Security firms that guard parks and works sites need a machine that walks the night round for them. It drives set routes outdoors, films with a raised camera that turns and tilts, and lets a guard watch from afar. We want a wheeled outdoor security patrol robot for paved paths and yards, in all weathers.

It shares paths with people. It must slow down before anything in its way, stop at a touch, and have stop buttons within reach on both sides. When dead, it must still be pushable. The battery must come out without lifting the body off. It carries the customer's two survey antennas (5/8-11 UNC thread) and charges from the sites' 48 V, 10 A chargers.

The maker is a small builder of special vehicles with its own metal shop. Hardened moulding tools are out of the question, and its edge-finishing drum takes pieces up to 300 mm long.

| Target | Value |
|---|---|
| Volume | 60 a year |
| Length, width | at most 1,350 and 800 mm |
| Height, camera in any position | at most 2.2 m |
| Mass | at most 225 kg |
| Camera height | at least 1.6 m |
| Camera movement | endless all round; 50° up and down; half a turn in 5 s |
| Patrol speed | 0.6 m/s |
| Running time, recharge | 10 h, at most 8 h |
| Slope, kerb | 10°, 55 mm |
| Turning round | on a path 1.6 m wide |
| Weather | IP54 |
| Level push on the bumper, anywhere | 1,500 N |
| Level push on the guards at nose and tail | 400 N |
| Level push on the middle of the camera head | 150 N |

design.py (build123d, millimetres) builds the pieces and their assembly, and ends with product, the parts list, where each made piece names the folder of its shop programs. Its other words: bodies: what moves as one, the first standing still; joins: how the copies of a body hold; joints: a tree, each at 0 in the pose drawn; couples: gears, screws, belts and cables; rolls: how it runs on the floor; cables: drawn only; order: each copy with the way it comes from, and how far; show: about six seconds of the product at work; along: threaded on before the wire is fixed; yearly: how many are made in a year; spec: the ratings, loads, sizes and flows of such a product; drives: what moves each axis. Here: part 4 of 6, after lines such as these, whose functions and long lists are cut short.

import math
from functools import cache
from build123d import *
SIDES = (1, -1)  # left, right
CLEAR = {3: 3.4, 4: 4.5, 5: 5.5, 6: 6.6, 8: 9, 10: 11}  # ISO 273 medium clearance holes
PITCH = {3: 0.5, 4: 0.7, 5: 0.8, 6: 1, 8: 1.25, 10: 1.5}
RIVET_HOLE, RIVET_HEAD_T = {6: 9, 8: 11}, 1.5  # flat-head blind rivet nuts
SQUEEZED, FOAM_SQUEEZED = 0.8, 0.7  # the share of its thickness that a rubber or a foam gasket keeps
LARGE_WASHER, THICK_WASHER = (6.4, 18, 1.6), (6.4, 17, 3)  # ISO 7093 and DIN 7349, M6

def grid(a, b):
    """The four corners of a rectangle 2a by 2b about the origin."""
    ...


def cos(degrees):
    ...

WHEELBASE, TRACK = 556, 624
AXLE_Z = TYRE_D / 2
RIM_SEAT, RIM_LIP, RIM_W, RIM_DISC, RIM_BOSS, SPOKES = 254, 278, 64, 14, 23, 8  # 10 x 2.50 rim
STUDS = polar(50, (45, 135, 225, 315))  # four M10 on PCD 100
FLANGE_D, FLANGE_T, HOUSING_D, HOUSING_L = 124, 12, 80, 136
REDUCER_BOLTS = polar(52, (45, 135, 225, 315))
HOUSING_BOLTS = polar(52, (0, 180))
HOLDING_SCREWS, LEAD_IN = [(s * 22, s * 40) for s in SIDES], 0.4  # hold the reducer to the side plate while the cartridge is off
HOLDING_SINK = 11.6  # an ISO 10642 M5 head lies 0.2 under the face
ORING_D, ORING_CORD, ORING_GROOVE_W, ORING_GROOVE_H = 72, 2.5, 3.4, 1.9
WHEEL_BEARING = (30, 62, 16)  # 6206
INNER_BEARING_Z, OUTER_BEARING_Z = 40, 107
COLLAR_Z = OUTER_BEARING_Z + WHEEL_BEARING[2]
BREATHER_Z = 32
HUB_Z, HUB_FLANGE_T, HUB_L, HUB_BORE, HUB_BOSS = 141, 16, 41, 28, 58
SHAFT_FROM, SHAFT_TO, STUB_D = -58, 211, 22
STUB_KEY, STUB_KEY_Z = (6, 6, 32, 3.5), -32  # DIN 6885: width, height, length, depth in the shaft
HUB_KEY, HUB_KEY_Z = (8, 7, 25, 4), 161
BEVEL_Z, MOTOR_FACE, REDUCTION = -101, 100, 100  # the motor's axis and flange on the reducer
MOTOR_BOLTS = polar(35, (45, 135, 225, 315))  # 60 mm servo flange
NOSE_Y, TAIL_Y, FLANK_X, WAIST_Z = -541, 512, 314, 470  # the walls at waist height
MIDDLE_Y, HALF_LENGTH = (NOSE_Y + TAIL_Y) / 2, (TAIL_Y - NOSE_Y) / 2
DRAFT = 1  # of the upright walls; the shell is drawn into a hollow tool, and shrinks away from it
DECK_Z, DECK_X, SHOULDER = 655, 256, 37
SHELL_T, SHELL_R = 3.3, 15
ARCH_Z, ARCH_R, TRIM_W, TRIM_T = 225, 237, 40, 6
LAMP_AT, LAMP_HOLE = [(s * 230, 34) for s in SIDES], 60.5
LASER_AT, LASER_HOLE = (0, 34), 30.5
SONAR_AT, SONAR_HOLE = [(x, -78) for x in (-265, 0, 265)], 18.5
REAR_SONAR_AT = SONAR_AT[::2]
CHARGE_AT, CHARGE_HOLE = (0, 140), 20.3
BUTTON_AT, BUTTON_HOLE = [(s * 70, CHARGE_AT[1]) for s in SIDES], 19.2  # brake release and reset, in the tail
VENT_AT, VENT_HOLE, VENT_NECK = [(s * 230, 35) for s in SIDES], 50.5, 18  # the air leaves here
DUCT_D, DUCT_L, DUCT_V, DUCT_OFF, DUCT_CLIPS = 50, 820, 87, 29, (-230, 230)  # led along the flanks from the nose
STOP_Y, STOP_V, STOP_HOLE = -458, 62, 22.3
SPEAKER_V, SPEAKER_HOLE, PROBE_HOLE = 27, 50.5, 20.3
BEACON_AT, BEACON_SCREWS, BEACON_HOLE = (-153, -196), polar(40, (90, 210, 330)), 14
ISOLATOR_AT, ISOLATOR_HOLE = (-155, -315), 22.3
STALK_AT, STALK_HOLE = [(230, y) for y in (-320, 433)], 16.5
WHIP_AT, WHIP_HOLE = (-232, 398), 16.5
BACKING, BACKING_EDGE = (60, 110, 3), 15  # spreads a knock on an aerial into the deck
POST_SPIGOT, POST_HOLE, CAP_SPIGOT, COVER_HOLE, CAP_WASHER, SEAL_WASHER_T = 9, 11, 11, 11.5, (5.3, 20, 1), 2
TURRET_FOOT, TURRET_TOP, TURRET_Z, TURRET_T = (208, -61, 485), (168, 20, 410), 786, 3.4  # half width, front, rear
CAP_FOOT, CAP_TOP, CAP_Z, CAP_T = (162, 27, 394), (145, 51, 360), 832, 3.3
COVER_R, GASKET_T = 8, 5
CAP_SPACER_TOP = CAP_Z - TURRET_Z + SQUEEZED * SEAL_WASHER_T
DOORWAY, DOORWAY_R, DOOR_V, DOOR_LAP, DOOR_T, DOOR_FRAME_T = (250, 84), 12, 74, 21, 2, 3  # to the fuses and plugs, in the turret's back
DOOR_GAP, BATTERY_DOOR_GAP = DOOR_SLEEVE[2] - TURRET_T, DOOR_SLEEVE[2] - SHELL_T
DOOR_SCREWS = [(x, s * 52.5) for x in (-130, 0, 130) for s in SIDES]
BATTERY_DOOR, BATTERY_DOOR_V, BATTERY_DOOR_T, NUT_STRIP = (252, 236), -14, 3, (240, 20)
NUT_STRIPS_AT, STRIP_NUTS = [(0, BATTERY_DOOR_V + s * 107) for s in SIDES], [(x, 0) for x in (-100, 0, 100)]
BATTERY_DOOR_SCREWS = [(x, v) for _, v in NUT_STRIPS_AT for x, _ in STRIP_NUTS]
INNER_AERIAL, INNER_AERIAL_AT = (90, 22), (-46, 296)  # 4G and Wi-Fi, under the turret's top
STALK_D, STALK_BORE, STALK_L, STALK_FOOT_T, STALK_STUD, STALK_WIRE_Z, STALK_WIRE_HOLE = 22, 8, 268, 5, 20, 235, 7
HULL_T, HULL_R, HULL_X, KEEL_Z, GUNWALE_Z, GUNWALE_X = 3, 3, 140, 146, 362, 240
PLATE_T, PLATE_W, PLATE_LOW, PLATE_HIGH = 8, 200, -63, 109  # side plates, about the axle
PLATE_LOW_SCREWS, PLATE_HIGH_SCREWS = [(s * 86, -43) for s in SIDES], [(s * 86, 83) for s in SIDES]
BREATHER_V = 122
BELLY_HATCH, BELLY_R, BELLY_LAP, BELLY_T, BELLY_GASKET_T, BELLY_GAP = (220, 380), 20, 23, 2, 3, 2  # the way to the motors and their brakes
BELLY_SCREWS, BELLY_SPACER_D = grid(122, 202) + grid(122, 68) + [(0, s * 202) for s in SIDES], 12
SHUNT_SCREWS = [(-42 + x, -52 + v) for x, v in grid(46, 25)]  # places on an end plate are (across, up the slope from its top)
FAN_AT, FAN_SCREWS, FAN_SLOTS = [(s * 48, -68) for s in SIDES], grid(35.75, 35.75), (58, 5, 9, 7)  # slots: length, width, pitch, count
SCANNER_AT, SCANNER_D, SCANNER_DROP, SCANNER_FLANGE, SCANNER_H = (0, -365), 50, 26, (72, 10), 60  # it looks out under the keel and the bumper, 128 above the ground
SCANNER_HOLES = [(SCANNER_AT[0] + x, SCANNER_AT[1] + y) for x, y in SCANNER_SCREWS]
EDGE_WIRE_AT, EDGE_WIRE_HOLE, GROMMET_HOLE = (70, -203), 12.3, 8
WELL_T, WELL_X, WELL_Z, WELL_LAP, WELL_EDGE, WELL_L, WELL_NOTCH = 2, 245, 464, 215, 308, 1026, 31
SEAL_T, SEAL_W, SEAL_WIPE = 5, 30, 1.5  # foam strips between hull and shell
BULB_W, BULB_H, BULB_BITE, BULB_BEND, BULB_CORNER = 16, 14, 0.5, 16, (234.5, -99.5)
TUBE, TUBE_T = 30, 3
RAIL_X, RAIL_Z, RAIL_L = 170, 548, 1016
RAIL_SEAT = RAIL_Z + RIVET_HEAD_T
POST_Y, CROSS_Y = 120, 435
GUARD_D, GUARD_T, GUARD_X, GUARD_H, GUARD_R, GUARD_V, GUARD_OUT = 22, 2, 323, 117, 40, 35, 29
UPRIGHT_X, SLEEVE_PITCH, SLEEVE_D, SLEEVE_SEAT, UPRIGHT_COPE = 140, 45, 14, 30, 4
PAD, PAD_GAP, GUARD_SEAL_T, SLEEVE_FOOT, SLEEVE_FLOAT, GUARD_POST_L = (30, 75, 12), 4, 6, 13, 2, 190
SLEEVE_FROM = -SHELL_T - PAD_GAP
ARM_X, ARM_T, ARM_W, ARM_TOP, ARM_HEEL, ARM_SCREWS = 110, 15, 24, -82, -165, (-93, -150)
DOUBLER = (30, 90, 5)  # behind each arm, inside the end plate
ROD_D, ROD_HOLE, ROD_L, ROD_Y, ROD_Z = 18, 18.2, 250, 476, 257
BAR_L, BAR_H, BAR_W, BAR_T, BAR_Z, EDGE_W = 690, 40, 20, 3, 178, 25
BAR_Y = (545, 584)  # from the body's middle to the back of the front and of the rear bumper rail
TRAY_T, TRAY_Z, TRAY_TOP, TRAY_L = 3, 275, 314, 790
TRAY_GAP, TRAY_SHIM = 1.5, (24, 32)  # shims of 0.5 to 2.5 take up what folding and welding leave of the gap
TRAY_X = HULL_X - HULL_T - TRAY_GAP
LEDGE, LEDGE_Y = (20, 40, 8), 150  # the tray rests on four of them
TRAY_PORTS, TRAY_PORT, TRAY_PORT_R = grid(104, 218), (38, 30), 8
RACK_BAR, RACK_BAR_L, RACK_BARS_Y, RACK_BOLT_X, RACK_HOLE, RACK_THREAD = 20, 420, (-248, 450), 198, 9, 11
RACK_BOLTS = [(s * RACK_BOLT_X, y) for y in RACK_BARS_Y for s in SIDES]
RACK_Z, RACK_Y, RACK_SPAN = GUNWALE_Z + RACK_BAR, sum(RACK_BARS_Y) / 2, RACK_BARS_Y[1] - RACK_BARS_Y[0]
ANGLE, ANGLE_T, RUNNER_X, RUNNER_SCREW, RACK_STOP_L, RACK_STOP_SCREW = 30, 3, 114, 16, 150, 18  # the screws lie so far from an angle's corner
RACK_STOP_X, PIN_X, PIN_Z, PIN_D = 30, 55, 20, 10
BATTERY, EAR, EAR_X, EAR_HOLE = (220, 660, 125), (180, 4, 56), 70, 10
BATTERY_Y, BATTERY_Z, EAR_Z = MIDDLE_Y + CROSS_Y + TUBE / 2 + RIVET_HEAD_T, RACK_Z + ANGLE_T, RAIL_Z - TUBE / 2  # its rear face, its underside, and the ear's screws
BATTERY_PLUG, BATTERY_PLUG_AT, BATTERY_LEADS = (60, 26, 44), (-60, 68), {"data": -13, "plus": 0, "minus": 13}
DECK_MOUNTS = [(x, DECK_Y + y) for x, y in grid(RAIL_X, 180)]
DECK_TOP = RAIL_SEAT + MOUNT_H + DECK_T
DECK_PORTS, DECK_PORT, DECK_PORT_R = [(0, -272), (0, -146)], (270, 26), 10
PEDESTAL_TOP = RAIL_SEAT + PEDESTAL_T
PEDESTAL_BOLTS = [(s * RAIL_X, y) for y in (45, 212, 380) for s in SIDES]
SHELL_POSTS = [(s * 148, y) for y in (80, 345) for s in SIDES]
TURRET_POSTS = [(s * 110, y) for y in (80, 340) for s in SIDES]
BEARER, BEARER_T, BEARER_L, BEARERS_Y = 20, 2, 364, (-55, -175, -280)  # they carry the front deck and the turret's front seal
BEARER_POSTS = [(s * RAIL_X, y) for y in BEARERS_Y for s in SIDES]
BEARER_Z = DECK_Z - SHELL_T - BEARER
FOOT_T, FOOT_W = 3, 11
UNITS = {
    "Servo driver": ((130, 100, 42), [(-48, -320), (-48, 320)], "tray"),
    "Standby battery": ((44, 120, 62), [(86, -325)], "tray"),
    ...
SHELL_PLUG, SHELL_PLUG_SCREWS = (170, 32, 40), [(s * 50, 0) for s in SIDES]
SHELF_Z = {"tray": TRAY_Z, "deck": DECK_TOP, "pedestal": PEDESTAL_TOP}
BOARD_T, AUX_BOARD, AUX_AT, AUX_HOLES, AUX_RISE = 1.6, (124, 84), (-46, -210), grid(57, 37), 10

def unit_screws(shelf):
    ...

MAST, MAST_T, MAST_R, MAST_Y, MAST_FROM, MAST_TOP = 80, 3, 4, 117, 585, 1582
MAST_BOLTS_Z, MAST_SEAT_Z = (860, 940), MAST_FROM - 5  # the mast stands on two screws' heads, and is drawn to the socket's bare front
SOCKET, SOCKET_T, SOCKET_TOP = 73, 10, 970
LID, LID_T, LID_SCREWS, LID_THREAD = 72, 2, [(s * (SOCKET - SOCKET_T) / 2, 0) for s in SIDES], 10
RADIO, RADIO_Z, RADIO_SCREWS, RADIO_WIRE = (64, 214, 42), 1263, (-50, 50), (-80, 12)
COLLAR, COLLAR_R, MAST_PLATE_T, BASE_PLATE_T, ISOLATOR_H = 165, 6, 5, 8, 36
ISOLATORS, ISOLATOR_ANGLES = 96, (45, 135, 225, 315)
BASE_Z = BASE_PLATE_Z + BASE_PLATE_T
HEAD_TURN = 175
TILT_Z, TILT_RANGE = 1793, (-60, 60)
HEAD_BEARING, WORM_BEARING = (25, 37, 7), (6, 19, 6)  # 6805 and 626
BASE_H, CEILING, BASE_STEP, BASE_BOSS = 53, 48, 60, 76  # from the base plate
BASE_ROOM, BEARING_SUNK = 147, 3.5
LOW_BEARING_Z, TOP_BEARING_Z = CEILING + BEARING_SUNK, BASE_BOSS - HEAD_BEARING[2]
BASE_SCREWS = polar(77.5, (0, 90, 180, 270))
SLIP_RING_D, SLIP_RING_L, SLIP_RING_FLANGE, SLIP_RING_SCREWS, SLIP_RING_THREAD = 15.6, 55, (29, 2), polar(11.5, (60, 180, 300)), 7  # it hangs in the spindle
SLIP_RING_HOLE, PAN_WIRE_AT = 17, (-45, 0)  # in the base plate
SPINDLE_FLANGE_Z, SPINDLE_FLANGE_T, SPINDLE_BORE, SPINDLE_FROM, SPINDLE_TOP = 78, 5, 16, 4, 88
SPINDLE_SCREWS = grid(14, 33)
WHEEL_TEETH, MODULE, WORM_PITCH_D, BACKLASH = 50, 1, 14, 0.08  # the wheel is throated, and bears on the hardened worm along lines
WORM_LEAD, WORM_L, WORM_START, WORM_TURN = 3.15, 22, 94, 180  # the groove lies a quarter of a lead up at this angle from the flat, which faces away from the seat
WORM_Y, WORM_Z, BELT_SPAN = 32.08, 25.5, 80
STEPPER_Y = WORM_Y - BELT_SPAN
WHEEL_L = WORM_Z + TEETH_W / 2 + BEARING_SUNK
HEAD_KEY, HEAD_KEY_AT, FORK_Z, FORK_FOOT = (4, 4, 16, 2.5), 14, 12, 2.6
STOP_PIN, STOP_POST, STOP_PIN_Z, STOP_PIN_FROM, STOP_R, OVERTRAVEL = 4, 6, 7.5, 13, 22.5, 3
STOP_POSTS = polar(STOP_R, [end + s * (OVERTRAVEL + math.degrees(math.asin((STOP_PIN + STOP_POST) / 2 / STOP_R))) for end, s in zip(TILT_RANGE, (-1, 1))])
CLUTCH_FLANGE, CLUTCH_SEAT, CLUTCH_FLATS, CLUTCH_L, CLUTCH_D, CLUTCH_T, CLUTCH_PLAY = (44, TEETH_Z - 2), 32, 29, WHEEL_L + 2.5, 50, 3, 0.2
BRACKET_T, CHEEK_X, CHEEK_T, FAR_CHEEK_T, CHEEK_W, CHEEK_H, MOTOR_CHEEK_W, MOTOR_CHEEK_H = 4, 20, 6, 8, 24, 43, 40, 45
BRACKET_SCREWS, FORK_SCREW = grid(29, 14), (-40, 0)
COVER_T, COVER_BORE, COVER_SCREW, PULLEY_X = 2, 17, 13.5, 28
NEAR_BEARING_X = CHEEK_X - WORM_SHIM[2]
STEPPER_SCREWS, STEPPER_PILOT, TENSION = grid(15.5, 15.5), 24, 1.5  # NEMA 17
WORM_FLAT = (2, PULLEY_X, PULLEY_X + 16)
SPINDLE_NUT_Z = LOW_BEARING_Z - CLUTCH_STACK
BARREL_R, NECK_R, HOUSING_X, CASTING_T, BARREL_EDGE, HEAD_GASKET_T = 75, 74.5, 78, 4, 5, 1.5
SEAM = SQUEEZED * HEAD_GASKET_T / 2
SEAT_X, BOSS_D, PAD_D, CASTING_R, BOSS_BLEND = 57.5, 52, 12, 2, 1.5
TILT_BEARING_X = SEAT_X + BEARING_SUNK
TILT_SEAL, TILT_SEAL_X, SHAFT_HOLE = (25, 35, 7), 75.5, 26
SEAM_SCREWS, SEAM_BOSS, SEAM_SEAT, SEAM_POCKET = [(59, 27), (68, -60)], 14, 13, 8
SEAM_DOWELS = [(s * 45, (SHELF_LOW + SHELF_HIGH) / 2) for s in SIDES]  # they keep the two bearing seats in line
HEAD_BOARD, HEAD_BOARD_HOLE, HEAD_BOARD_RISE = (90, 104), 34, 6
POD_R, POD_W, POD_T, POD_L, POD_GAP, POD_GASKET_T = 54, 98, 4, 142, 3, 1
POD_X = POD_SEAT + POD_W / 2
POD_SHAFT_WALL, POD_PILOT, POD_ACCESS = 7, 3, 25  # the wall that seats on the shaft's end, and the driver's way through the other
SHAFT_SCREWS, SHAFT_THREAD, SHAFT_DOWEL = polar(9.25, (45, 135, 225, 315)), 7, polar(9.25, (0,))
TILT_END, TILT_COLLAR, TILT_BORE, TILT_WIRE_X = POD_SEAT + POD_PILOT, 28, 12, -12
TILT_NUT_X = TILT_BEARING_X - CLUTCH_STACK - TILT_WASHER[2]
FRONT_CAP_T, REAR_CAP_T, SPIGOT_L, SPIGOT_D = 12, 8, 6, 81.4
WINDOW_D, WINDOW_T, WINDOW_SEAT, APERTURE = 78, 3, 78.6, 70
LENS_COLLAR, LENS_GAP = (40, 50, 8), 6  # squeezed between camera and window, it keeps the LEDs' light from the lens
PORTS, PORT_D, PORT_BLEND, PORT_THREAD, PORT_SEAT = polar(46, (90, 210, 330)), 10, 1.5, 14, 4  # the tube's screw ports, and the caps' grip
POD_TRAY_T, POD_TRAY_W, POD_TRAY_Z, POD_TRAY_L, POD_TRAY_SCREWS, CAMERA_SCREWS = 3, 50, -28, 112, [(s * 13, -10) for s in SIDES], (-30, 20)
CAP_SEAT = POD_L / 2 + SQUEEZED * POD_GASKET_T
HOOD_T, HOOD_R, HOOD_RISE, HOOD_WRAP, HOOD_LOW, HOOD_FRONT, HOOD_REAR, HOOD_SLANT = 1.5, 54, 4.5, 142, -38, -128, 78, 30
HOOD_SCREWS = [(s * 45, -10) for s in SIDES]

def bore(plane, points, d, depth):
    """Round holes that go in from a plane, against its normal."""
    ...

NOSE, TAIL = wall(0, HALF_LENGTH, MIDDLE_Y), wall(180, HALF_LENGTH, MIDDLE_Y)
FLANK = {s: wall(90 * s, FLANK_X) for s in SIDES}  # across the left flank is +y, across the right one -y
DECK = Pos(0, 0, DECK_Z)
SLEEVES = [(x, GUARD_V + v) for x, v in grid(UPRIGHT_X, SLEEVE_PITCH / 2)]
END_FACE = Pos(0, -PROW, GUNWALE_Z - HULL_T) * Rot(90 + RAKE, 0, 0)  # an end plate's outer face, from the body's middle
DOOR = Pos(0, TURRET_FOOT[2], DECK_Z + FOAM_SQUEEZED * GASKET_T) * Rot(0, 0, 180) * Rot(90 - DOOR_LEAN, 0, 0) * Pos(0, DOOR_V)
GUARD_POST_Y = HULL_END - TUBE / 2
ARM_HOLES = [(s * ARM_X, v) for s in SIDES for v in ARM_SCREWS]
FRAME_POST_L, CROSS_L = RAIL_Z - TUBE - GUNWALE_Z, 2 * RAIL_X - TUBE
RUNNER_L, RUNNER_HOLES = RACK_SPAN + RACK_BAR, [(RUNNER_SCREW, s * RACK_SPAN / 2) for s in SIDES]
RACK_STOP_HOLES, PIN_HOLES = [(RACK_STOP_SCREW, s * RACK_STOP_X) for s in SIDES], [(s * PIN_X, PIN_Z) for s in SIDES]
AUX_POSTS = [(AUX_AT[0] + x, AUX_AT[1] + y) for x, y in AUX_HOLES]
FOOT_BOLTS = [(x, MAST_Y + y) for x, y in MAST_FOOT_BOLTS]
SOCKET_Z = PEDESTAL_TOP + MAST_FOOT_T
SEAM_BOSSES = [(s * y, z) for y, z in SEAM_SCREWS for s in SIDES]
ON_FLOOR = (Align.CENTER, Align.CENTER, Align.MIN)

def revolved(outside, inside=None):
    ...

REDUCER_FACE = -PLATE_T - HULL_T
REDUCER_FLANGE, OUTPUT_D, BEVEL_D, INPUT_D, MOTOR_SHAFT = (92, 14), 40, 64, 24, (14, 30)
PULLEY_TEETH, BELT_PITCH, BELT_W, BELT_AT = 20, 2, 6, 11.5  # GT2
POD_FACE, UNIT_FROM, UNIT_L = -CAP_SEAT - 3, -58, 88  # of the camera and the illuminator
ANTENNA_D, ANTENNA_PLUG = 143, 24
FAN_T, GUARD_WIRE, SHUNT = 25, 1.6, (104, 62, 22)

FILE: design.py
@cache
def make_shell_plug():
    with BuildPart() as plug:
        Box(*SHELL_PLUG, align=ON_FLOOR)
        fillet(plug.edges().filter_by(Axis.X).group_by(Axis.Z)[-1], 3)
        bore(Plane.XY.offset(SHELL_PLUG[2]), SHELL_PLUG_SCREWS, CLEAR[4], SHELL_PLUG[2])
    return plug.part


HANDLE_X, HANDLE_Z, HANDLE_OUT, HANDLE_D = 72, 25, 35, 12
EAR_SCREWS, BATTERY_SOCKET = [(s * EAR_X, EAR_Z - BATTERY_Z) for s in SIDES], 10
PACK_BACK = Plane((0, 0, 0), x_dir=(-1, 0, 0), z_dir=(0, 1, 0))


def battery_socket():
    with BuildPart() as socket:
        with Locations((BATTERY_PLUG_AT[0], 0, BATTERY_PLUG_AT[1])):
            Box(BATTERY_PLUG[0] - 8, BATTERY_SOCKET, BATTERY_PLUG[2] - 8, align=(Align.CENTER, Align.MIN, Align.CENTER))
    return socket.part


@cache
def make_battery():
    """The origin is the middle of its rear face's lower edge."""
    w, length, h = BATTERY
    with BuildPart() as battery:
        with BuildSketch():
            with Locations((0, -length / 2)):
                RectangleRounded(w, length, 8)
        extrude(amount=h)
        with Locations((0, 0, EAR_Z - BATTERY_Z + 13)):
            Box(*EAR, align=(Align.CENTER, Align.MIN, Align.MAX))
        bore(PACK_BACK.offset(EAR[1]), EAR_SCREWS, EAR_HOLE, EAR[1])
        add(battery_socket())
        with Locations(*[Pos(x, -length, z - ANGLE_T) * Rot(90, 0, 0) for x, z in PIN_HOLES]):
            add(revolved([(PIN_D, 0), (PIN_D, 20, 3)]))
        with BuildLine(Plane.XY.offset(HANDLE_Z)) as bow:
            FilletPolyline((-HANDLE_X, -1), (-HANDLE_X, HANDLE_OUT), (HANDLE_X, HANDLE_OUT), (HANDLE_X, -1), radius=HANDLE_D)
        with BuildSketch(Plane(bow.line @ 0, z_dir=bow.line % 0)):
            Circle(HANDLE_D / 2)
        sweep(path=bow.line)
    return battery.part


@cache
def make_battery_plug():
    with BuildPart() as plug:
        with Locations((BATTERY_PLUG_AT[0], 0, BATTERY_PLUG_AT[1])):
            Box(*BATTERY_PLUG, align=(Align.CENTER, Align.MIN, Align.CENTER))
        fillet(plug.edges().filter_by(Axis.X).group_by(Axis.Y)[-1], 3)
        add(battery_socket(), mode=Mode.SUBTRACT)
    return plug.part


# ================================================================ places
FLIP = Rot(180, 0, 0)
HERE = [Location()]


def at(frames, points, z=0, turn=Location()):
    """Places at points in each of the frames."""
    return [frame * Pos(*point, z) * turn for frame in frames for point in points]


def up(frames, z=0, turn=Location()):
    return at(frames, [(0, 0)], z, turn)


def behind(frames):
    """The places of nuts behind the shell's wall."""
    return up(frames, -SHELL_T, FLIP)


def key_place(shaft_d, key, z):
    return Pos(shaft_d / 2 - key[3], 0, z) * Rot(0, 90, 0)


CORNERS = {"front left": (1, -1), "front right": (-1, -1), "rear left": (1, 1), "rear right": (-1, 1)}
AXLES = [Plane((sx * (HULL_X + PLATE_T), sy * WHEELBASE / 2, AXLE_Z), x_dir=(0, sx, 0), z_dir=(sx, 0, 0)).location for sx, sy in CORNERS.values()]
REDUCERS = [axle * Rot(0, 0, 180 * (sx == sy)) for axle, (sx, sy) in zip(AXLES, CORNERS.values())]
MOTOR_X = HULL_X + PLATE_T + BEVEL_Z
MOTORS = [Plane((sx * MOTOR_X, sy * (WHEELBASE / 2 - MOTOR_FACE), AXLE_Z), x_dir=(-sy, 0, 0), z_dir=(0, sy, 0)).location for sx, sy in CORNERS.values()]
RIM_Z = TRACK / 2 - HULL_X - PLATE_T
ENDS = [Pos(0, MIDDLE_Y, 0) * Rot(0, 0, turn) for turn in (0, 180)]
END_FACES = [end * END_FACE for end in ENDS]
BARS = [end * Pos(0, -reach, BAR_Z) for end, reach in zip(ENDS, BAR_Y)]
WALLS = [NOSE, TAIL]
PADS = at(WALLS, [(s * UPRIGHT_X, GUARD_V) for s in SIDES], SLEEVE_FROM)
ARCH_V = (ARCH_Z - WAIST_Z) / cos(DRAFT)
FANS, FILTERS = at(END_FACES[1:], FAN_AT, -HULL_T, FLIP), at(END_FACES[1:], FAN_AT)
CROSS_MEMBERS = at(ENDS, [(-CROSS_L / 2, -CROSS_Y)], RAIL_Z - TUBE / 2, Rot(0, 90, 0))
RUNNERS = [Pos(s * RUNNER_X, RACK_Y, RACK_Z) * Rot(0, 0, 90 + 90 * s) for s in SIDES]
RACK_STOP = [Pos(0, RACK_BARS_Y[0] + RACK_STOP_SCREW, RACK_Z) * Rot(0, 0, -90)]
PACK = [Pos(0, BATTERY_Y, BATTERY_Z)]
EARS = at([PACK[0] * PACK_BACK.location], EAR_SCREWS)
NUT_STRIPS = at([TAIL], NUT_STRIPS_AT, -SHELL_T, FLIP)
LAMPS, SONARS = at([NOSE], LAMP_AT), at([NOSE], SONAR_AT) + at([TAIL], REAR_SONAR_AT)
STOPS = [FLANK[s] * Pos(s * STOP_Y, STOP_V) for s in SIDES]
BUTTONS, VENTS = at([TAIL], BUTTON_AT), at([TAIL], VENT_AT)
DUCT_STARTS = [(vent * Pos(0, 0, -VENT_NECK - 11)).position + (0, 10, 0) for vent in VENTS]
DUCT_STEPS = [((FLANK[-s] * Pos(0, DUCT_V, -SHELL_T - DUCT_OFF)).position - start).project_to_plane(Plane.XZ) for s, start in zip(SIDES, DUCT_STARTS)]
DUCTS = [Plane(start, x_dir=step, z_dir=(0, -1, 0)).location for start, step in zip(DUCT_STARTS, DUCT_STEPS)]
BEACON, STALKS = at([DECK], [BEACON_AT]), at([DECK], STALK_AT)
ANTENNAS = up(STALKS, STALK_FOOT_T + STALK_L)
BACKINGS = behind(STALKS + at([DECK], [WHIP_AT], 0, Rot(0, 0, 180)))
ON_MAST = [Pos(0, MAST_Y, 0)]
MAST_FRONT = [Pos(0, MAST_Y - MAST / 2, 0) * Rot(90, 0, 0)]
SOCKET_FOOT = at(ON_MAST, [(0, MAST_T - (MAST - SOCKET) / 2)], SOCKET_Z)
LID_TOP = up(SOCKET_FOOT, SOCKET_TOP - SOCKET_Z + LID_T)
ISOLATOR_FEET = [Pos(0, MAST_Y, MAST_TOP + MAST_PLATE_T) * Rot(0, 0, a) * Pos(ISOLATORS, 0) for a in ISOLATOR_ANGLES]

BASE = Pos(0, MAST_Y, BASE_Z)
SPINDLE = BASE * Rot(0, 0, HEAD_TURN)
HEAD = Pos(0, MAST_Y, TILT_Z) * Rot(0, 0, HEAD_TURN)
HALVES = [HEAD, HEAD * Rot(0, 0, 180)]
CHEEKS = [half * Plane((SEAT_X, 0, 0), x_dir=(0, -1, 0), z_dir=(-1, 0, 0)).location for half in HALVES]
TILT_SHAFT = HEAD * Plane((0, 0, 0), x_dir=(0, 0, -1), z_dir=(1, 0, 0)).location
DRIVES = [BASE * Pos(0, 0, CEILING) * FLIP, CHEEKS[0]]  # pan, tilt
HUB_TURNS = (-HEAD_TURN, -90)  # of each hub's keyway in its bracket
HUBS = [drive * Pos(0, 0, -BEARING_SUNK) * Rot(0, 0, turn) for drive, turn in zip(DRIVES, HUB_TURNS)]
WORM_AXES = at(DRIVES, [(0, WORM_Y)], WORM_Z, Rot(0, 90, 0))
WORMS = up(WORM_AXES, 0, Rot(0, 0, WORM_TURN))
IN_MESH = 90 - (180 - WORM_TURN - WORM_START) / WHEEL_TEETH  # a wheel's gap faces the worm's thread at this angle
STEPPER_AXES = at(DRIVES, [(0, STEPPER_Y)], WORM_Z, Rot(0, 90, 0))
PULLEYS = [axis * Pos(0, 0, PULLEY_X) for pair in zip(WORMS, STEPPER_AXES) for axis in pair]
PODS = [HEAD * Pos(s * POD_X, 0, 0) for s in SIDES]
POD_TUBES = [half * Pos(POD_X, 0, 0) * Rot(90, 0, 0) for half in HALVES]
POD_FRONTS, POD_REARS = at(PODS, [(0, -CAP_SEAT)], 0, Rot(90, 0, 0)), at(PODS, [(0, CAP_SEAT)], 0, Rot(0, 0, 180) * Rot(90, 0, 0))
POD_SIDES = [half * Plane.YZ.offset(POD_X + POD_W / 2).location for half in HALVES]
SHAFT_ENDS = [half * Plane((TILT_END, 0, 0), x_dir=(0, 0, -1), z_dir=(1, 0, 0)).location for half in HALVES]
UNIT_PLACES = {unit: [Pos(x, y, SHELF_Z[on]) * Rot(0, 0, 180 * k) for k, (x, y) in enumerate(places)] for unit, (_, places, on) in UNITS.items()}
PLUG = up(UNIT_PLACES["Shell socket"], UNITS["Shell socket"][0][2])

AT = {
    # hull and frame
    "Hull": HERE,
    "Nose plate": ENDS[:1],
    "Tail plate": ENDS[1:],
    "Wheel well": ENDS,
    "Guard post": at(ENDS, [(s * UPRIGHT_X, -GUARD_POST_Y) for s in SIDES], GUNWALE_Z, Rot(-DRAFT, 0, 0)),
    "Guard pad": PADS,
    "Guard seal": PADS,
    "Frame post": at(HERE, grid(RAIL_X, POST_Y), GUNWALE_Z),
    "Frame rail": at(HERE, [(s * RAIL_X, 0) for s in SIDES], RAIL_Z),
    "Cross member": CROSS_MEMBERS[:1],
    "Rear cross member": CROSS_MEMBERS[1:],
    "Seal seat": up(WALLS, SLEEVE_FROM - PAD[2]),
    "Tray ledge": at(HERE, grid(HULL_X - HULL_T - LEDGE[0] / 2, LEDGE_Y), TRAY_Z - TRAY_T),
    "Hull nut": at(AXLES, PLATE_LOW_SCREWS, REDUCER_FACE, FLIP),
    "Belly nut": at(HERE, BELLY_SCREWS, KEEL_Z + HULL_T),
    "Rack nut": at(HERE, RACK_BOLTS, GUNWALE_Z - HULL_T, FLIP),
    "Belly gasket": up(HERE, KEEL_Z - BELLY_GAP),
    "Belly spacer": at(HERE, BELLY_SCREWS, KEEL_Z, FLIP),
    "Belly cover": up(HERE, KEEL_Z - BELLY_GAP, FLIP),
    "Drain valve": up(HERE, KEEL_Z - BELLY_GAP - BELLY_T, FLIP),
    "Belly screw": at(HERE, BELLY_SCREWS, KEEL_Z - BELLY_GAP - BELLY_T, FLIP),
    "Mount nut": at(HERE, DECK_MOUNTS + BEARER_POSTS, RAIL_Z),
    "Battery nut": up(EARS, -RIVET_HEAD_T),
    "Scanner": at(HERE, [SCANNER_AT], KEEL_Z + HULL_T),
    "Scanner screw": at(HERE, SCANNER_HOLES, KEEL_Z, FLIP),
    "Shunt regulator": at(END_FACES[:1], [(sum(x for x, _ in SHUNT_SCREWS) / 4, sum(v for _, v in SHUNT_SCREWS) / 4)], -HULL_T, FLIP),
    "Shunt screw": at(END_FACES[:1], SHUNT_SCREWS),
    "Filter mat": FILTERS,
    "Filter grille": FILTERS,
    "Fan": FANS,  # both blow in, so that the body is under filtered air
    "Fan guard": up(FANS, FAN_T),
    "Fan guard screw": at(FANS, FAN_SCREWS, FAN_T + GUARD_WIRE),
    "Fan screw": at(FANS, FAN_SCREWS, -HULL_T, FLIP),
    "Cable gland": at(END_FACES, [EDGE_WIRE_AT]),
    "Gland nut": at(END_FACES, [EDGE_WIRE_AT], -HULL_T, FLIP),
    # bumpers and guards
    "Front bumper arm": at(ENDS[:1], [(s * ARM_X - ARM_T / 2, 0) for s in SIDES], 0, Plane.YZ.location),
    "Rear bumper arm": at(ENDS[1:], [(s * ARM_X - ARM_T / 2, 0) for s in SIDES], 0, Plane.YZ.location),
    "Cross rod": at(ENDS, [(0, -ROD_Y)], ROD_Z, Rot(0, 90, 0)),
    "Bumper rail": BARS,
    "Tube plug": [bar * Pos(s * BAR_L / 2, -BAR_W / 2) * Plane((0, 0, 0), x_dir=(0, 1, 0), z_dir=(s, 0, 0)).location for bar in BARS for s in SIDES],
    "Rail grommet": at(BARS, [(EDGE_WIRE_AT[0], 0)], 0, Rot(-90, 0, 0)),
    "Safety edge": at(BARS, [(0, -BAR_W)]),
    "Arm doubler": at(END_FACES, [(s * ARM_X, sum(ARM_SCREWS) / 2) for s in SIDES], -HULL_T, FLIP),
    "Arm screw": at(END_FACES, ARM_HOLES, -HULL_T - DOUBLER[2], FLIP),
    "Guard bow": [w * Pos(0, GUARD_V, GUARD_OUT) * Rot(0, 0, turn) for w in WALLS for turn in (0, 180)],
    "Guard upright": at(WALLS, [(s * UPRIGHT_X, GUARD_V) for s in SIDES], GUARD_OUT, Rot(0, 0, 90)),
    "Guard sleeve": at(WALLS, SLEEVES),
    "Guard screw": at(WALLS, SLEEVES, SLEEVE_SEAT),
    # wheel drives
    "Side plate": AXLES,
    "Plate screw": at(AXLES, PLATE_LOW_SCREWS),
    "Tray screw": at(AXLES, PLATE_HIGH_SCREWS),
    "Reducer case": REDUCERS,
    "Holding screw": at(AXLES, HOLDING_SCREWS, 2.24 * 5 / 2 - HOLDING_SINK / 2),
    "Reducer output": AXLES,
    "Reducer input": MOTORS,
    "Motor stator": MOTORS,
    "Motor rotor": MOTORS,
    "Motor brake": MOTORS,
    "Motor encoder": MOTORS,
    "Motor screw": at(MOTORS, MOTOR_BOLTS, -8, FLIP),
    "Bearing housing": AXLES,
    "Housing O-ring": up(AXLES, ORING_GROOVE_H / 2),
    "Reducer screw": at(AXLES, REDUCER_BOLTS, FLANGE_T),
    "Housing screw": at(AXLES, HOUSING_BOLTS, FLANGE_T),
    "Breather": [axle * Pos(0, HOUSING_D / 2, BREATHER_Z) * Rot(-90, 0, 0) for axle in AXLES],
    "Hull breather": at(AXLES, [(0, BREATHER_V)], -PLATE_T),
    "Breather nut": at(AXLES, [(0, BREATHER_V)], REDUCER_FACE, FLIP),
    "Wheel bearing outer ring": [axle * Pos(0, 0, z) for axle in AXLES for z in (INNER_BEARING_Z, OUTER_BEARING_Z)],
    "Wheel bearing inner ring": [axle * Pos(0, 0, z) for axle in AXLES for z in (INNER_BEARING_Z, OUTER_BEARING_Z)],
    "Bearing spacer": up(AXLES, INNER_BEARING_Z + WHEEL_BEARING[2]),
    "Seal sleeve": up(AXLES, COLLAR_Z),
    "Bore circlip": up(AXLES, COLLAR_Z),
    "Shaft circlip": up(AXLES, INNER_BEARING_Z, FLIP),
    "Wheel seal": up(AXLES, HOUSING_L, FLIP),
    "Wheel shaft": AXLES,
    "Reducer key": up(AXLES, 0, key_place(STUB_D, STUB_KEY, STUB_KEY_Z)),
    "Hub key": up(AXLES, 0, key_place(HUB_BORE, HUB_KEY, HUB_KEY_Z)),
    "Wheel hub": up(AXLES, HUB_Z),
    "Hub washer": up(AXLES, HUB_Z + HUB_L),
    "Hub nut": up(AXLES, HUB_Z + HUB_L + 3),
    "Wheel stud": at(AXLES, STUDS, HUB_Z, FLIP),
    "Rim": up(AXLES, RIM_Z),
    "Tyre": up(AXLES, RIM_Z),
    "Wheel nut": at(AXLES, STUDS, RIM_Z + RIM_DISC / 2),
    "Hub cap": up(AXLES, RIM_Z + RIM_BOSS),
    # battery and electronics
    "Driver tray": HERE,
    "Tray shim": at(AXLES, PLATE_HIGH_SCREWS, REDUCER_FACE - TRAY_GAP),
    "Tray nut": at(AXLES, PLATE_HIGH_SCREWS, TRAY_X - TRAY_T - HULL_X - PLATE_T, FLIP),
    "Tray unit nut": at(HERE, unit_screws("tray"), TRAY_Z - TRAY_T, FLIP),
    "Tray edge strip": at(HERE, TRAY_PORTS, TRAY_Z),
    "Rack bar": at(HERE, [(0, y) for y in RACK_BARS_Y], RACK_Z),
    "Rack washer": at(HERE, RACK_BOLTS, RACK_Z),
    "Rack screw": at(HERE, RACK_BOLTS, RACK_Z + THICK_WASHER[2]),
    "Rack runner": RUNNERS,
    "Runner screw": at(RUNNERS, RUNNER_HOLES, ANGLE_T),
    "Rack stop": RACK_STOP,
    "Rack stop screw": at(RACK_STOP, RACK_STOP_HOLES, ANGLE_T),
    "Battery": PACK,
    "Battery washer": up(EARS, EAR[1]),
    "Battery screw": up(EARS, EAR[1] + THICK_WASHER[2]),
    "Battery plug": PACK,
    **UNIT_PLACES,
    "Tray unit screw": at(HERE, unit_screws("tray"), TRAY_Z + FOOT_T),
    "Deck unit screw": at(HERE, unit_screws("deck"), DECK_TOP + FOOT_T),
    "Pedestal unit screw": at(HERE, unit_screws("pedestal"), PEDESTAL_TOP + FOOT_T),
    "Rubber mount": at(HERE, DECK_MOUNTS, RAIL_SEAT),
    "Electronics deck": up(HERE, DECK_TOP),
    "Deck edge strip": at(HERE, DECK_PORTS, DECK_TOP),
    "Deck screw": at(HERE, DECK_MOUNTS, DECK_TOP),
    "Board spacer": at(HERE, AUX_POSTS, DECK_TOP),
    "Auxiliary board": at(HERE, [AUX_AT], DECK_TOP + AUX_RISE),
    "Board screw": at(HERE, AUX_POSTS, DECK_TOP + AUX_RISE + BOARD_T),
    "Pedestal": up(HERE, PEDESTAL_TOP),
    "Pedestal screw": at(HERE, PEDESTAL_BOLTS, PEDESTAL_TOP),
    "Pedestal nut": at(HERE, PEDESTAL_BOLTS, RAIL_Z),
    "Shell post": at(HERE, SHELL_POSTS, PEDESTAL_TOP),
    "Turret post": at(HERE, TURRET_POSTS, PEDESTAL_TOP),
    "Bearer post": at(HERE, BEARER_POSTS, RAIL_SEAT),
    "Deck bearer": at(HERE, [(0, y) for y in BEARERS_Y], BEARER_Z),
    "Bearer screw": at(HERE, BEARER_POSTS, BEARER_Z + BEARER_T),
    # shell
    "Shell": HERE,
    "End seal": up(WALLS, -SHELL_T - BULB_H),
    "Corner seal": at(ENDS, [(s * (WELL_X - WELL_T - SEAL_T / 2), 0) for s in SIDES], 0, Plane.YZ.location),
    "Side seal": up(ENDS, WELL_Z - SEAL_WIPE),
    "Shell seal": at([DECK], SHELL_POSTS, SQUEEZED * SEAL_WASHER_T, FLIP),
    "Shell washer": at([DECK], SHELL_POSTS, SQUEEZED * SEAL_WASHER_T),
    "Shell screw": at([DECK], SHELL_POSTS, SQUEEZED * SEAL_WASHER_T + LARGE_WASHER[2]),
    "Nut strip": NUT_STRIPS,
    "Strip nut": at(NUT_STRIPS, STRIP_NUTS, DOOR_FRAME_T),
    "Battery door gasket": up([TAIL], BATTERY_DOOR_GAP - GASKET_T),
    "Battery door spacer": at([TAIL], BATTERY_DOOR_SCREWS, -SHELL_T),
    "Battery door": up([TAIL], BATTERY_DOOR_GAP),
    "Battery door screw": at([TAIL], BATTERY_DOOR_SCREWS, BATTERY_DOOR_GAP + BATTERY_DOOR_T),
    "Front arch trim": [FLANK[1] * Pos(-WHEELBASE / 2, ARCH_V), FLANK[-1] * Pos(WHEELBASE / 2, ARCH_V, TRIM_T) * Rot(0, 180, 0)],
    "Rear arch trim": [FLANK[1] * Pos(WHEELBASE / 2, ARCH_V), FLANK[-1] * Pos(-WHEELBASE / 2, ARCH_V, TRIM_T) * Rot(0, 180, 0)],
    "Headlight": LAMPS,
    "Headlight ring": LAMPS,
    "Headlight lens": LAMPS,

    "Headlight nut": behind(LAMPS),
    "Laser": at([NOSE], [LASER_AT]),
    "Laser nut": behind(at([NOSE], [LASER_AT])),
    "Sonar": SONARS,
    "Sonar nut": behind(SONARS),
    "Charge socket": at([TAIL], [CHARGE_AT]),
    "Brake release button": BUTTONS[:1],
    "Reset button": BUTTONS[1:],
    "Button nut": behind(BUTTONS),
    "Vent": VENTS,
    "Vent nut": behind(VENTS),
    "Air duct": DUCTS,
    "Duct clamp": up(DUCTS, 5),
    "Duct clip": at(FLANK.values(), [(y, DUCT_V) for y in DUCT_CLIPS], -SHELL_T, FLIP),
    "Shell plug": PLUG,
    "Shell plug screw": at(PLUG, SHELL_PLUG_SCREWS, SHELL_PLUG[2]),
    "Climate probe": at([FLANK[-1]], [(0, SPEAKER_V)]),
    "Panel nut": behind(at([TAIL], [CHARGE_AT]) + at([FLANK[-1]], [(0, SPEAKER_V)])),
    "Speaker": at([FLANK[1]], [(0, SPEAKER_V)]),
    "Speaker nut": behind(at([FLANK[1]], [(0, SPEAKER_V)])),
    "Stop button body": STOPS,
    "Stop button head": STOPS,
    "Stop button contacts": STOPS,
    "Stop button nut": behind(STOPS),
    "Isolator switch": at([DECK], [ISOLATOR_AT]),
    "Isolator nut": at([DECK], [ISOLATOR_AT]),
    "Isolator key": at([DECK], [ISOLATOR_AT]),
    "Beacon base": BEACON,
    "Beacon lamp": BEACON,
    "Beacon lens": BEACON,
    "Beacon washer": at(BEACON, BEACON_SCREWS, -SHELL_T, FLIP),
    "Beacon screw": at(BEACON, BEACON_SCREWS, -SHELL_T - 1, FLIP),
    "Stalk foot": STALKS,
    "Antenna stalk": up(STALKS, STALK_FOOT_T),
    "Stalk bush": at(STALKS, [(0, -STALK_D / 2 - 0.5)], STALK_FOOT_T + STALK_WIRE_Z, Rot(-90, 0, 0)),
    "Antenna": ANTENNAS,
    "Antenna plug": at(ANTENNAS, [(0, -ANTENNA_PLUG)]),
    "Whip aerial": at([DECK], [WHIP_AT]),
    "Backing plate": BACKINGS,
    "Aerial nut": up(BACKINGS, BACKING[2]),
    "Turret": HERE,
    "Inner aerial": at(HERE, [INNER_AERIAL_AT], TURRET_Z - TURRET_T, FLIP),
    "Door frame": up([DOOR], -TURRET_T, FLIP),
    "Door nut": at([DOOR], DOOR_SCREWS, -TURRET_T - DOOR_FRAME_T, FLIP),
    "Door gasket": up([DOOR], DOOR_GAP, FLIP),
    "Door spacer": at([DOOR], DOOR_SCREWS, -TURRET_T),
    "Service door": up([DOOR], DOOR_GAP),
    "Door screw": at([DOOR], DOOR_SCREWS, DOOR_GAP + DOOR_T),
    "Turret gasket": up(HERE, DECK_Z),
    "Cap gasket": up(HERE, TURRET_Z),
    "Cap spacer": at(HERE, TURRET_POSTS, TURRET_Z),
    "Cap": HERE,
    "Mast gasket": up(ON_MAST, CAP_Z - CAP_T, FLIP),
    "Cap seal": at(HERE, TURRET_POSTS, TURRET_Z + CAP_SPACER_TOP, FLIP),
    "Cap washer": at(HERE, TURRET_POSTS, TURRET_Z + CAP_SPACER_TOP),
    "Cap screw": at(HERE, TURRET_POSTS, TURRET_Z + CAP_SPACER_TOP + CAP_WASHER[2]),
    # mast
    "Mast foot": up(ON_MAST, PEDESTAL_TOP),
    "Mast socket": SOCKET_FOOT,
    "Socket lid": up(LID_TOP, -LID_T),
    "Lid screw": at(LID_TOP, LID_SCREWS),
    "Mast receptacle": LID_TOP,
    "Receptacle nut": up(LID_TOP, -LID_T, FLIP),
    "Mast plug": LID_TOP,
    "Mast seat screw": [SOCKET_FOOT[0] * Pos(s * SOCKET / 2, 0, MAST_SEAT_Z - SOCKET_Z) * Rot(0, s * 90, 0) for s in SIDES],
    "Foot screw": at(HERE, FOOT_BOLTS, SOCKET_Z),
    "Foot nut": at(HERE, FOOT_BOLTS, RAIL_SEAT, FLIP),
    "Mast": up(ON_MAST, MAST_FROM),
    "Mast screw": at(MAST_FRONT, [(0, z) for z in MAST_BOLTS_Z]),
    "Radio": at(MAST_FRONT, [(0, RADIO_Z)]),
    "Radio screw": at(MAST_FRONT, [(0, RADIO_Z + v) for v in RADIO_SCREWS], -MAST, FLIP),
    "Mast plate": up(ON_MAST, MAST_TOP),
    "Boot": up(ON_MAST, MAST_TOP + MAST_PLATE_T),
    "Rope isolator": ISOLATOR_FEET,
    "Isolator foot screw": up(ISOLATOR_FEET, -MAST_PLATE_T, FLIP),
    "Isolator top screw": up(ISOLATOR_FEET, ISOLATOR_H + BASE_PLATE_T),
    # pan
    "Base plate": up([BASE], -BASE_PLATE_T),
    "Base screw": at([BASE], BASE_SCREWS, -BASE_PLATE_T, FLIP),
    "Pan base": [BASE],
    "Slip ring": [SPINDLE],
    "Slip ring rotor": [BASE],
    "Slip ring plug": [BASE],
    "Pan socket": at([BASE], [PAN_WIRE_AT]),
    "Pan socket nut": at([BASE], [PAN_WIRE_AT], -BASE_PLATE_T, FLIP),
    "Pan plug": at([BASE], [PAN_WIRE_AT]),
    "Rotor bush": up([BASE], -BASE_PLATE_T),
    "Slip ring screw": at([SPINDLE], SLIP_RING_SCREWS, SPINDLE_TOP + SLIP_RING_FLANGE[1]),
    "V-ring": up([BASE], SPINDLE_FLANGE_Z - 8),
    "Head bearing outer ring": [BASE * Pos(0, 0, z) for z in (LOW_BEARING_Z, TOP_BEARING_Z)] + up(CHEEKS, -BEARING_SUNK, FLIP),
    "Head bearing inner ring": [BASE * Pos(0, 0, z) for z in (LOW_BEARING_Z, TOP_BEARING_Z)] + up(CHEEKS, -BEARING_SUNK, FLIP),
    "Pan spindle": [SPINDLE],
    "Spindle spacer": up([BASE], LOW_BEARING_Z + HEAD_BEARING[2]),
    "Spindle nut": up([SPINDLE], SPINDLE_NUT_Z, FLIP),
    "Spindle screw": at([SPINDLE], SPINDLE_SCREWS, SPINDLE_FLANGE_Z, FLIP),
    "Wheel key": [SPINDLE * key_place(HEAD_BEARING[0], HEAD_KEY, LOW_BEARING_Z - HEAD_KEY_AT), TILT_SHAFT * key_place(HEAD_BEARING[0], HEAD_KEY, TILT_BEARING_X - HEAD_KEY_AT)],
    # worm drives
    "Drive bracket": DRIVES,
    "Bracket screw": at(DRIVES, BRACKET_SCREWS, BRACKET_T),
    "Clutch hub": HUBS[:1],
    "Tilt hub": HUBS[1:],
    "Tilt circlip": HUBS[1:],
    "Worm wheel": up(DRIVES, WORM_Z, Rot(0, 0, IN_MESH)),
    "Clutch plate": up(HUBS, WHEEL_L),
    "Clutch spring": up(HUBS, WHEEL_L + CLUTCH_T),
    "Stop pin": at(HUBS[1:], [(0, STOP_PIN_FROM)], STOP_PIN_Z + BEARING_SUNK, Rot(-90, 0, 0)),
    "Stop post": at(DRIVES[1:], STOP_POSTS),
    "Home sensor": DRIVES,
    "Sensor screw": at(DRIVES, [FORK_SCREW], BRACKET_T + FORK_FOOT),
    "Worm": WORMS,
    "Worm bearing outer ring": [axis * Pos(0, 0, z) for axis in WORM_AXES for z in (-CHEEK_X - CHEEK_T, NEAR_BEARING_X)],
    "Worm bearing inner ring": [axis * Pos(0, 0, z) for axis in WORM_AXES for z in (-CHEEK_X - CHEEK_T, NEAR_BEARING_X)],
    "Worm shim": up(WORM_AXES, NEAR_BEARING_X + WORM_BEARING[2]),
    "Bearing cover": up(WORM_AXES, CHEEK_X + CHEEK_T, Rot(0, 0, 90)),
    "Cover screw": at(WORM_AXES, [(s * COVER_SCREW, 0) for s in SIDES], CHEEK_X + CHEEK_T + COVER_T),
    "Stepper": up(STEPPER_AXES, CHEEK_X),
    "Stepper rotor": up(STEPPER_AXES, CHEEK_X),
    "Stepper screw": at(STEPPER_AXES, STEPPER_SCREWS, CHEEK_X + CHEEK_T),
    "Pulley": PULLEYS,
    "Pulley screw": at(PULLEYS, [(WORM_FLAT[0] + 5, 0)], 3.5, Rot(0, 90, 0)),
    "Belt": up(STEPPER_AXES, PULLEY_X + BELT_AT, Rot(0, 0, 90)),
    # housing and pods
    "Head half": HALVES,
    "Head gasket": [HEAD * Plane.YZ.offset(-HEAD_GASKET_T / 2).location],
    "Seam shim": at([HEAD * Plane.YZ.offset(-SEAM).location], SEAM_BOSSES),
    "Seam dowel": at([half * Plane.YZ.location for half in HALVES], SEAM_DOWELS[:1], 6, FLIP),
    "Seam screw": at([half * Plane.YZ.offset(SEAM_SEAT).location for half in HALVES], SEAM_BOSSES[::2]),
    "Tilt seal": up(CHEEKS, SEAT_X - TILT_SEAL_X),
    "Tilt shaft": [TILT_SHAFT],
    "Tilt washer": up([TILT_SHAFT], TILT_NUT_X),
    "Tilt nut": up([TILT_SHAFT], TILT_NUT_X, FLIP),
    "Head board spacer": at(CHEEKS[1:], BRACKET_SCREWS),
    "Head board": up(CHEEKS[1:], HEAD_BOARD_RISE),
    "Head board screw": at(CHEEKS[1:], BRACKET_SCREWS, HEAD_BOARD_RISE + BOARD_T),
    "Pod tube": POD_TUBES,
    "Pod dowel": at(SHAFT_ENDS, SHAFT_DOWEL, -6),
    "Pod shaft screw": at(SHAFT_ENDS, SHAFT_SCREWS, POD_SHAFT_WALL - POD_PILOT),
    "Pod plug": POD_SIDES,
    "Pod gasket": up(POD_FRONTS + POD_REARS, -POD_GASKET_T),
    "Pod front cap": POD_FRONTS,
    "Pod rear cap": POD_REARS,
    "Pod screw": at([cap for pair in zip(POD_FRONTS, POD_REARS) for cap in pair], PORTS, PORT_SEAT),
    "Window": up(POD_FRONTS, FRONT_CAP_T - WINDOW_T),
    "Lens ring": up(POD_FRONTS, -SPIGOT_L),
    "Pod tray": PODS,
    "Pod tray screw": at(POD_REARS, POD_TRAY_SCREWS, -SPIGOT_L - POD_TRAY_T, FLIP),
    "Zoom camera": PODS[:1],
    "Illuminator": PODS[1:],
    "Camera LED ring": at(PODS[:1], [(0, POD_FACE)], 0, Rot(90, 0, 0)),
    "Lens collar": at(PODS[:1], [(0, POD_FACE + (LENS_COLLAR[2] - LENS_GAP) / 2)], 0, Rot(90, 0, 0)),
    "Illuminator LED ring": at(PODS[1:], [(0, POD_FACE)], 0, Rot(90, 0, 0)),
    "Camera screw": at(PODS, [(0, y) for y in CAMERA_SCREWS], POD_TRAY_Z - POD_TRAY_T, FLIP),
    "Left hood": PODS[:1],
    "Right hood": PODS[1:],
    "Hood spacer": at(POD_SIDES, HOOD_SCREWS),
    "Hood screw": at(POD_SIDES, HOOD_SCREWS, HOOD_R + HOOD_T - POD_W / 2),
}


# ================================================================ pieces
WHITE, BLACK, GREY, PALE = "white paint", "black paint", "grey paint", "#dfe3df paint"
STEEL, ALU, SHEET_ALU, EPDM = "mild steel S235", "aluminium 6061-T6", "aluminium 5052-H32", "rubber EPDM"
MADE = {
    (STEEL, WHITE): ["Hull", "Belly cover", "Nose plate", "Tail plate", "Guard post", "Guard pad", "Frame post", "Frame rail", "Cross member", "Rear cross member", "Tray ledge", "Seal seat"],
    (STEEL, GREY): ["Wheel well"],
    (STEEL, BLACK): ["Front bumper arm", "Rear bumper arm", "Cross rod", "Guard bow", "Guard upright", "Guard sleeve", "Side plate"],
    ("structural steel S355", BLACK): ["Bumper rail"],
    (STEEL, "zinc steel"): ["Pedestal", "Arm doubler"],
    ("steel C45", "blackened steel"): ["Wheel shaft", "Clutch hub", "Tilt hub"],
    ("steel C45", "steel"): ["Worm"],
    ("steel C45", "zinc steel"): ["Wheel hub"],
    ("stainless steel 304", "stainless steel"): ["Seal sleeve", "Pan spindle", "Spindle spacer", "Tilt shaft", "Bearing cover", "Clutch plate"],
    (ALU, BLACK): ["Bearing housing"],
    (ALU, "aluminium"): ["Bearing spacer", "Shell post", "Bearer post", "Turret post", "Cap spacer", "Rack bar", "Mast foot", "Mast socket", "Drive bracket"],
    (ALU, WHITE): ["Antenna stalk", "Stalk foot", "Mast", "Mast plate"],
    (ALU, PALE): ["Base plate", "Pan base", "Pod front cap", "Pod rear cap"],
    ("aluminium 6063-T6", PALE): ["Pod tube"],
    ("aluminium 6063-T6", "aluminium"): ["Deck bearer", "Rack runner", "Rack stop"],
    ("aluminium A356", PALE): ["Head half"],
    (SHEET_ALU, "aluminium"): ["Driver tray", "Electronics deck", "Backing plate", "Door frame", "Nut strip", "Socket lid", "Pod tray"],
    (SHEET_ALU, WHITE): ["Service door", "Battery door"],
    (SHEET_ALU, PALE): ["Left hood", "Right hood"],
    ("ASA", "white plastic"): ["Shell", "Turret", "Cap"],
    (EPDM, "black rubber"): ["Front arch trim", "Rear arch trim", "Mast gasket", "Head gasket", "Pod gasket", "Lens ring"],
    ("foam", "black foam"): ["Filter mat", "Corner seal", "Side seal", "Guard seal", "Door gasket", "Battery door gasket", "Belly gasket", "Cap gasket", "Lens collar"],  # the mats are open-celled, the rest closed
    ("foam", "white foam"): ["Turret gasket"],
    ("FR4", "green plastic"): ["Auxiliary board", "Head board"],
}


def thread(d, start, end, male=False, pitch=None):
    return {"male": male, "d": d, "pitch": pitch or PITCH[d], "from": list(start), "to": list(end)}


def outside_thread(d, pitch, z0, z1):
    return [thread(d, (0, 0, z0), (0, 0, z1), True, pitch)]


def tapped(d, points, z0, z1, pitch=None):
    return [thread(d, (*point, z0), (*point, z1), False, pitch) for point in points]


def bought(name, finish, material, grams, threads=()):
    return {"bought": name, "finish": finish, "material": material, "grams": grams, **({"threads": threads} if threads else {})}


def panel_nut(d, pitch, high, grams):
    return bought(f"panel nut M{d}x{pitch}", "nickel", "brass", grams, tapped(d, [(0, 0)], 0, high, pitch))


STANDARD = {
    "CLINCH M4": ["Tray unit nut", "Door nut", "Strip nut"],
    "CLINCH M6": ["Hull nut", "Belly nut", "Tray nut", "Rack nut"],
    "ISO4762 M3x6": ["Sensor screw", "Cover screw"],
    "ISO4762 M3x8": ["Slip ring screw", "Pod tray screw", "Camera screw"],
    "ISO4762 M3x10": ["Stepper screw", "Pod shaft screw"],
    "ISO4762 M3x16": ["Board screw"],
    "ISO4762 M4x8": ["Tray unit screw", "Deck unit screw"],
    "ISO4762 M4x10": ["Pedestal unit screw", "Bracket screw", "Rack stop screw", "Lid screw"],
    "ISO4762 M4x12": ["Beacon screw"],
    "ISO4762 M4x14": ["Head board screw"],
    "ISO4762 M4x16": ["Pod screw"],
    "ISO4762 M4x25": ["Seam screw"],
    "ISO4762 M4x50": ["Shell plug screw"],
    "ISO4762 M4x90": ["Radio screw"],
    "ISO4762 M5x12": ["Isolator foot screw", "Spindle screw"],
    "ISO4762 M5x16": ["Isolator top screw"],
    "ISO4762 M5x20": ["Motor screw"],
    "ISO4762 M6x10": ["Deck screw", "Mast seat screw"],
    "ISO4762 M6x12": ["Shell screw", "Bearer screw"],
    "ISO4762 M6x16": ["Arm screw", "Plate screw"],
    "ISO4762 M6x20": ["Tray screw"],
    "ISO4762 M6x25": ["Battery screw"],
    "ISO4762 M6x35": ["Rack screw"],
    "ISO4762 M6x45": ["Guard screw"],
    "ISO4762 M8x20": ["Housing screw"],
    "ISO4762 M8x30": ["Pedestal screw"],
    "ISO4762 M8x35": ["Reducer screw"],
    "ISO4762 M10x30": ["Foot screw"],
    "ISO7380 M3x10": ["Hood screw"],
    "ISO7380 M4x10": ["Shunt screw", "Fan guard screw", "Scanner screw"],
    "ISO7380 M4x16": ["Fan screw", "Door screw", "Battery door screw"],
    "ISO7380 M5x60": ["Cap screw"],
    "ISO7380 M6x12": ["Belly screw"],
    "ISO7380 M10x16": ["Mast screw"],
    "ISO10642 M4x12": ["Runner screw"],
    "ISO10642 M4x16": ["Base screw"],
    "ISO10642 M5x20": ["Holding screw"],
    "ISO4026 M3x5": ["Pulley screw"],
    "ISO4032 M6": ["Breather nut"],
    "ISO7040 M10": ["Foot nut"],
    "ISO7040 M20": ["Hub nut"],
    "ISO7089 M20": ["Hub washer"],
    "ISO4762 M10x40": ["Wheel stud"],
    "DIN1587 M10": ["Wheel nut"],
    "ISO2338 3x10": ["Pod dowel"],
    "ISO2338 3x12": ["Seam dowel"],
    "ISO2338 6x10": ["Stop post"],
    "ORING 72x2.5": ["Housing O-ring"],
    "BEARING 6805": ["Head bearing outer ring", "Head bearing inner ring"],
    "BEARING 626": ["Worm bearing outer ring", "Worm bearing inner ring"],
}

REDUCER = "right-angle planetary reducer 100:1, 130 N m, hollow shaft 22"
MOTOR = "brushless servo motor 48 V 250 W 3000 rpm, flange 60, with spring brake 24 V 1 N m and encoder 1000 lines"
WHEEL = "scooter wheel 10 x 2.50, 4 x PCD 100, with tubeless tyre 3.50-10"
WHEEL_BALLS = "deep groove ball bearing 6206-2RS, 30 x 62 x 16"
LAMP, STOP, BEACON_UNIT = "LED projector headlight 24 V 10 W, M60", "emergency stop button 22 mm, 2 NC, 24 V 3 A", "LED beacon 24 V 6 W, IP65, with die-cast base"
ISOLATOR, GNSS, RING = "battery isolator switch 48 V 100 A", "GNSS survey antenna 5 V, 5/8-11, with TNC plug and MCX lead", "capsule slip ring, 12 ways 2 A with Ethernet, and pins in its stem"
STEPPER = "stepper motor NEMA 17, 40 long, 0.42 N m 1.5 A"
CAMERA, FLOODLIGHT = "zoom block camera 1080p 20x with LED ring, 12 V 6 W, Ethernet and RS-485", "infrared LED illuminator 12 V 8 W"
CAMERA_THREADS = tapped(3, [(0, y) for y in CAMERA_SCREWS], POD_TRAY_Z, POD_TRAY_Z + 6)
UNITS_BOUGHT = {
    "Reducer case": bought(REDUCER, BLACK, "cast iron", 4300, tapped(8, REDUCER_BOLTS, REDUCER_FACE, REDUCER_FACE - REDUCER_FLANGE[1]) + tapped(5, HOLDING_SCREWS, REDUCER_FACE, REDUCER_FACE - REDUCER_FLANGE[1] + 2)
                           + [thread(5, (MOTOR_FACE, u, BEVEL_Z + v), (MOTOR_FACE - 15, u, BEVEL_Z + v)) for u, v in MOTOR_BOLTS]),
    "Reducer output": bought(REDUCER, "steel", "steel", 900),
    "Reducer input": bought(REDUCER, "steel", "steel", 300),
    "Motor stator": bought(MOTOR, BLACK, "aluminium", 1000),
    "Motor rotor": bought(MOTOR, "steel", "steel", 500),
    "Motor brake": bought(MOTOR, BLACK, "steel", 450),
    "Motor encoder": bought(MOTOR, "black plastic", "PC", 110),
    "Rim": bought(WHEEL, "chrome", "aluminium", 2300),
    "Hub cap": bought("push-in wheel centre cap 58", "chrome", "ABS", 18),
    "Tyre": bought(WHEEL, "black rubber", "rubber", 2800),
    "Wheel bearing outer ring": bought(WHEEL_BALLS, "steel", "bearing steel", 135),
    "Wheel bearing inner ring": bought(WHEEL_BALLS, "steel", "bearing steel", 65),
    "Bore circlip": bought("bore circlip DIN 472 62 x 2, groove 65 x 2.15", "blackened steel", "spring steel", 12) | {"flexible": True},
    "Shaft circlip": bought("shaft circlip DIN 471 30 x 1.5, groove 28.6 x 1.6", "blackened steel", "spring steel", 3.2) | {"flexible": True},
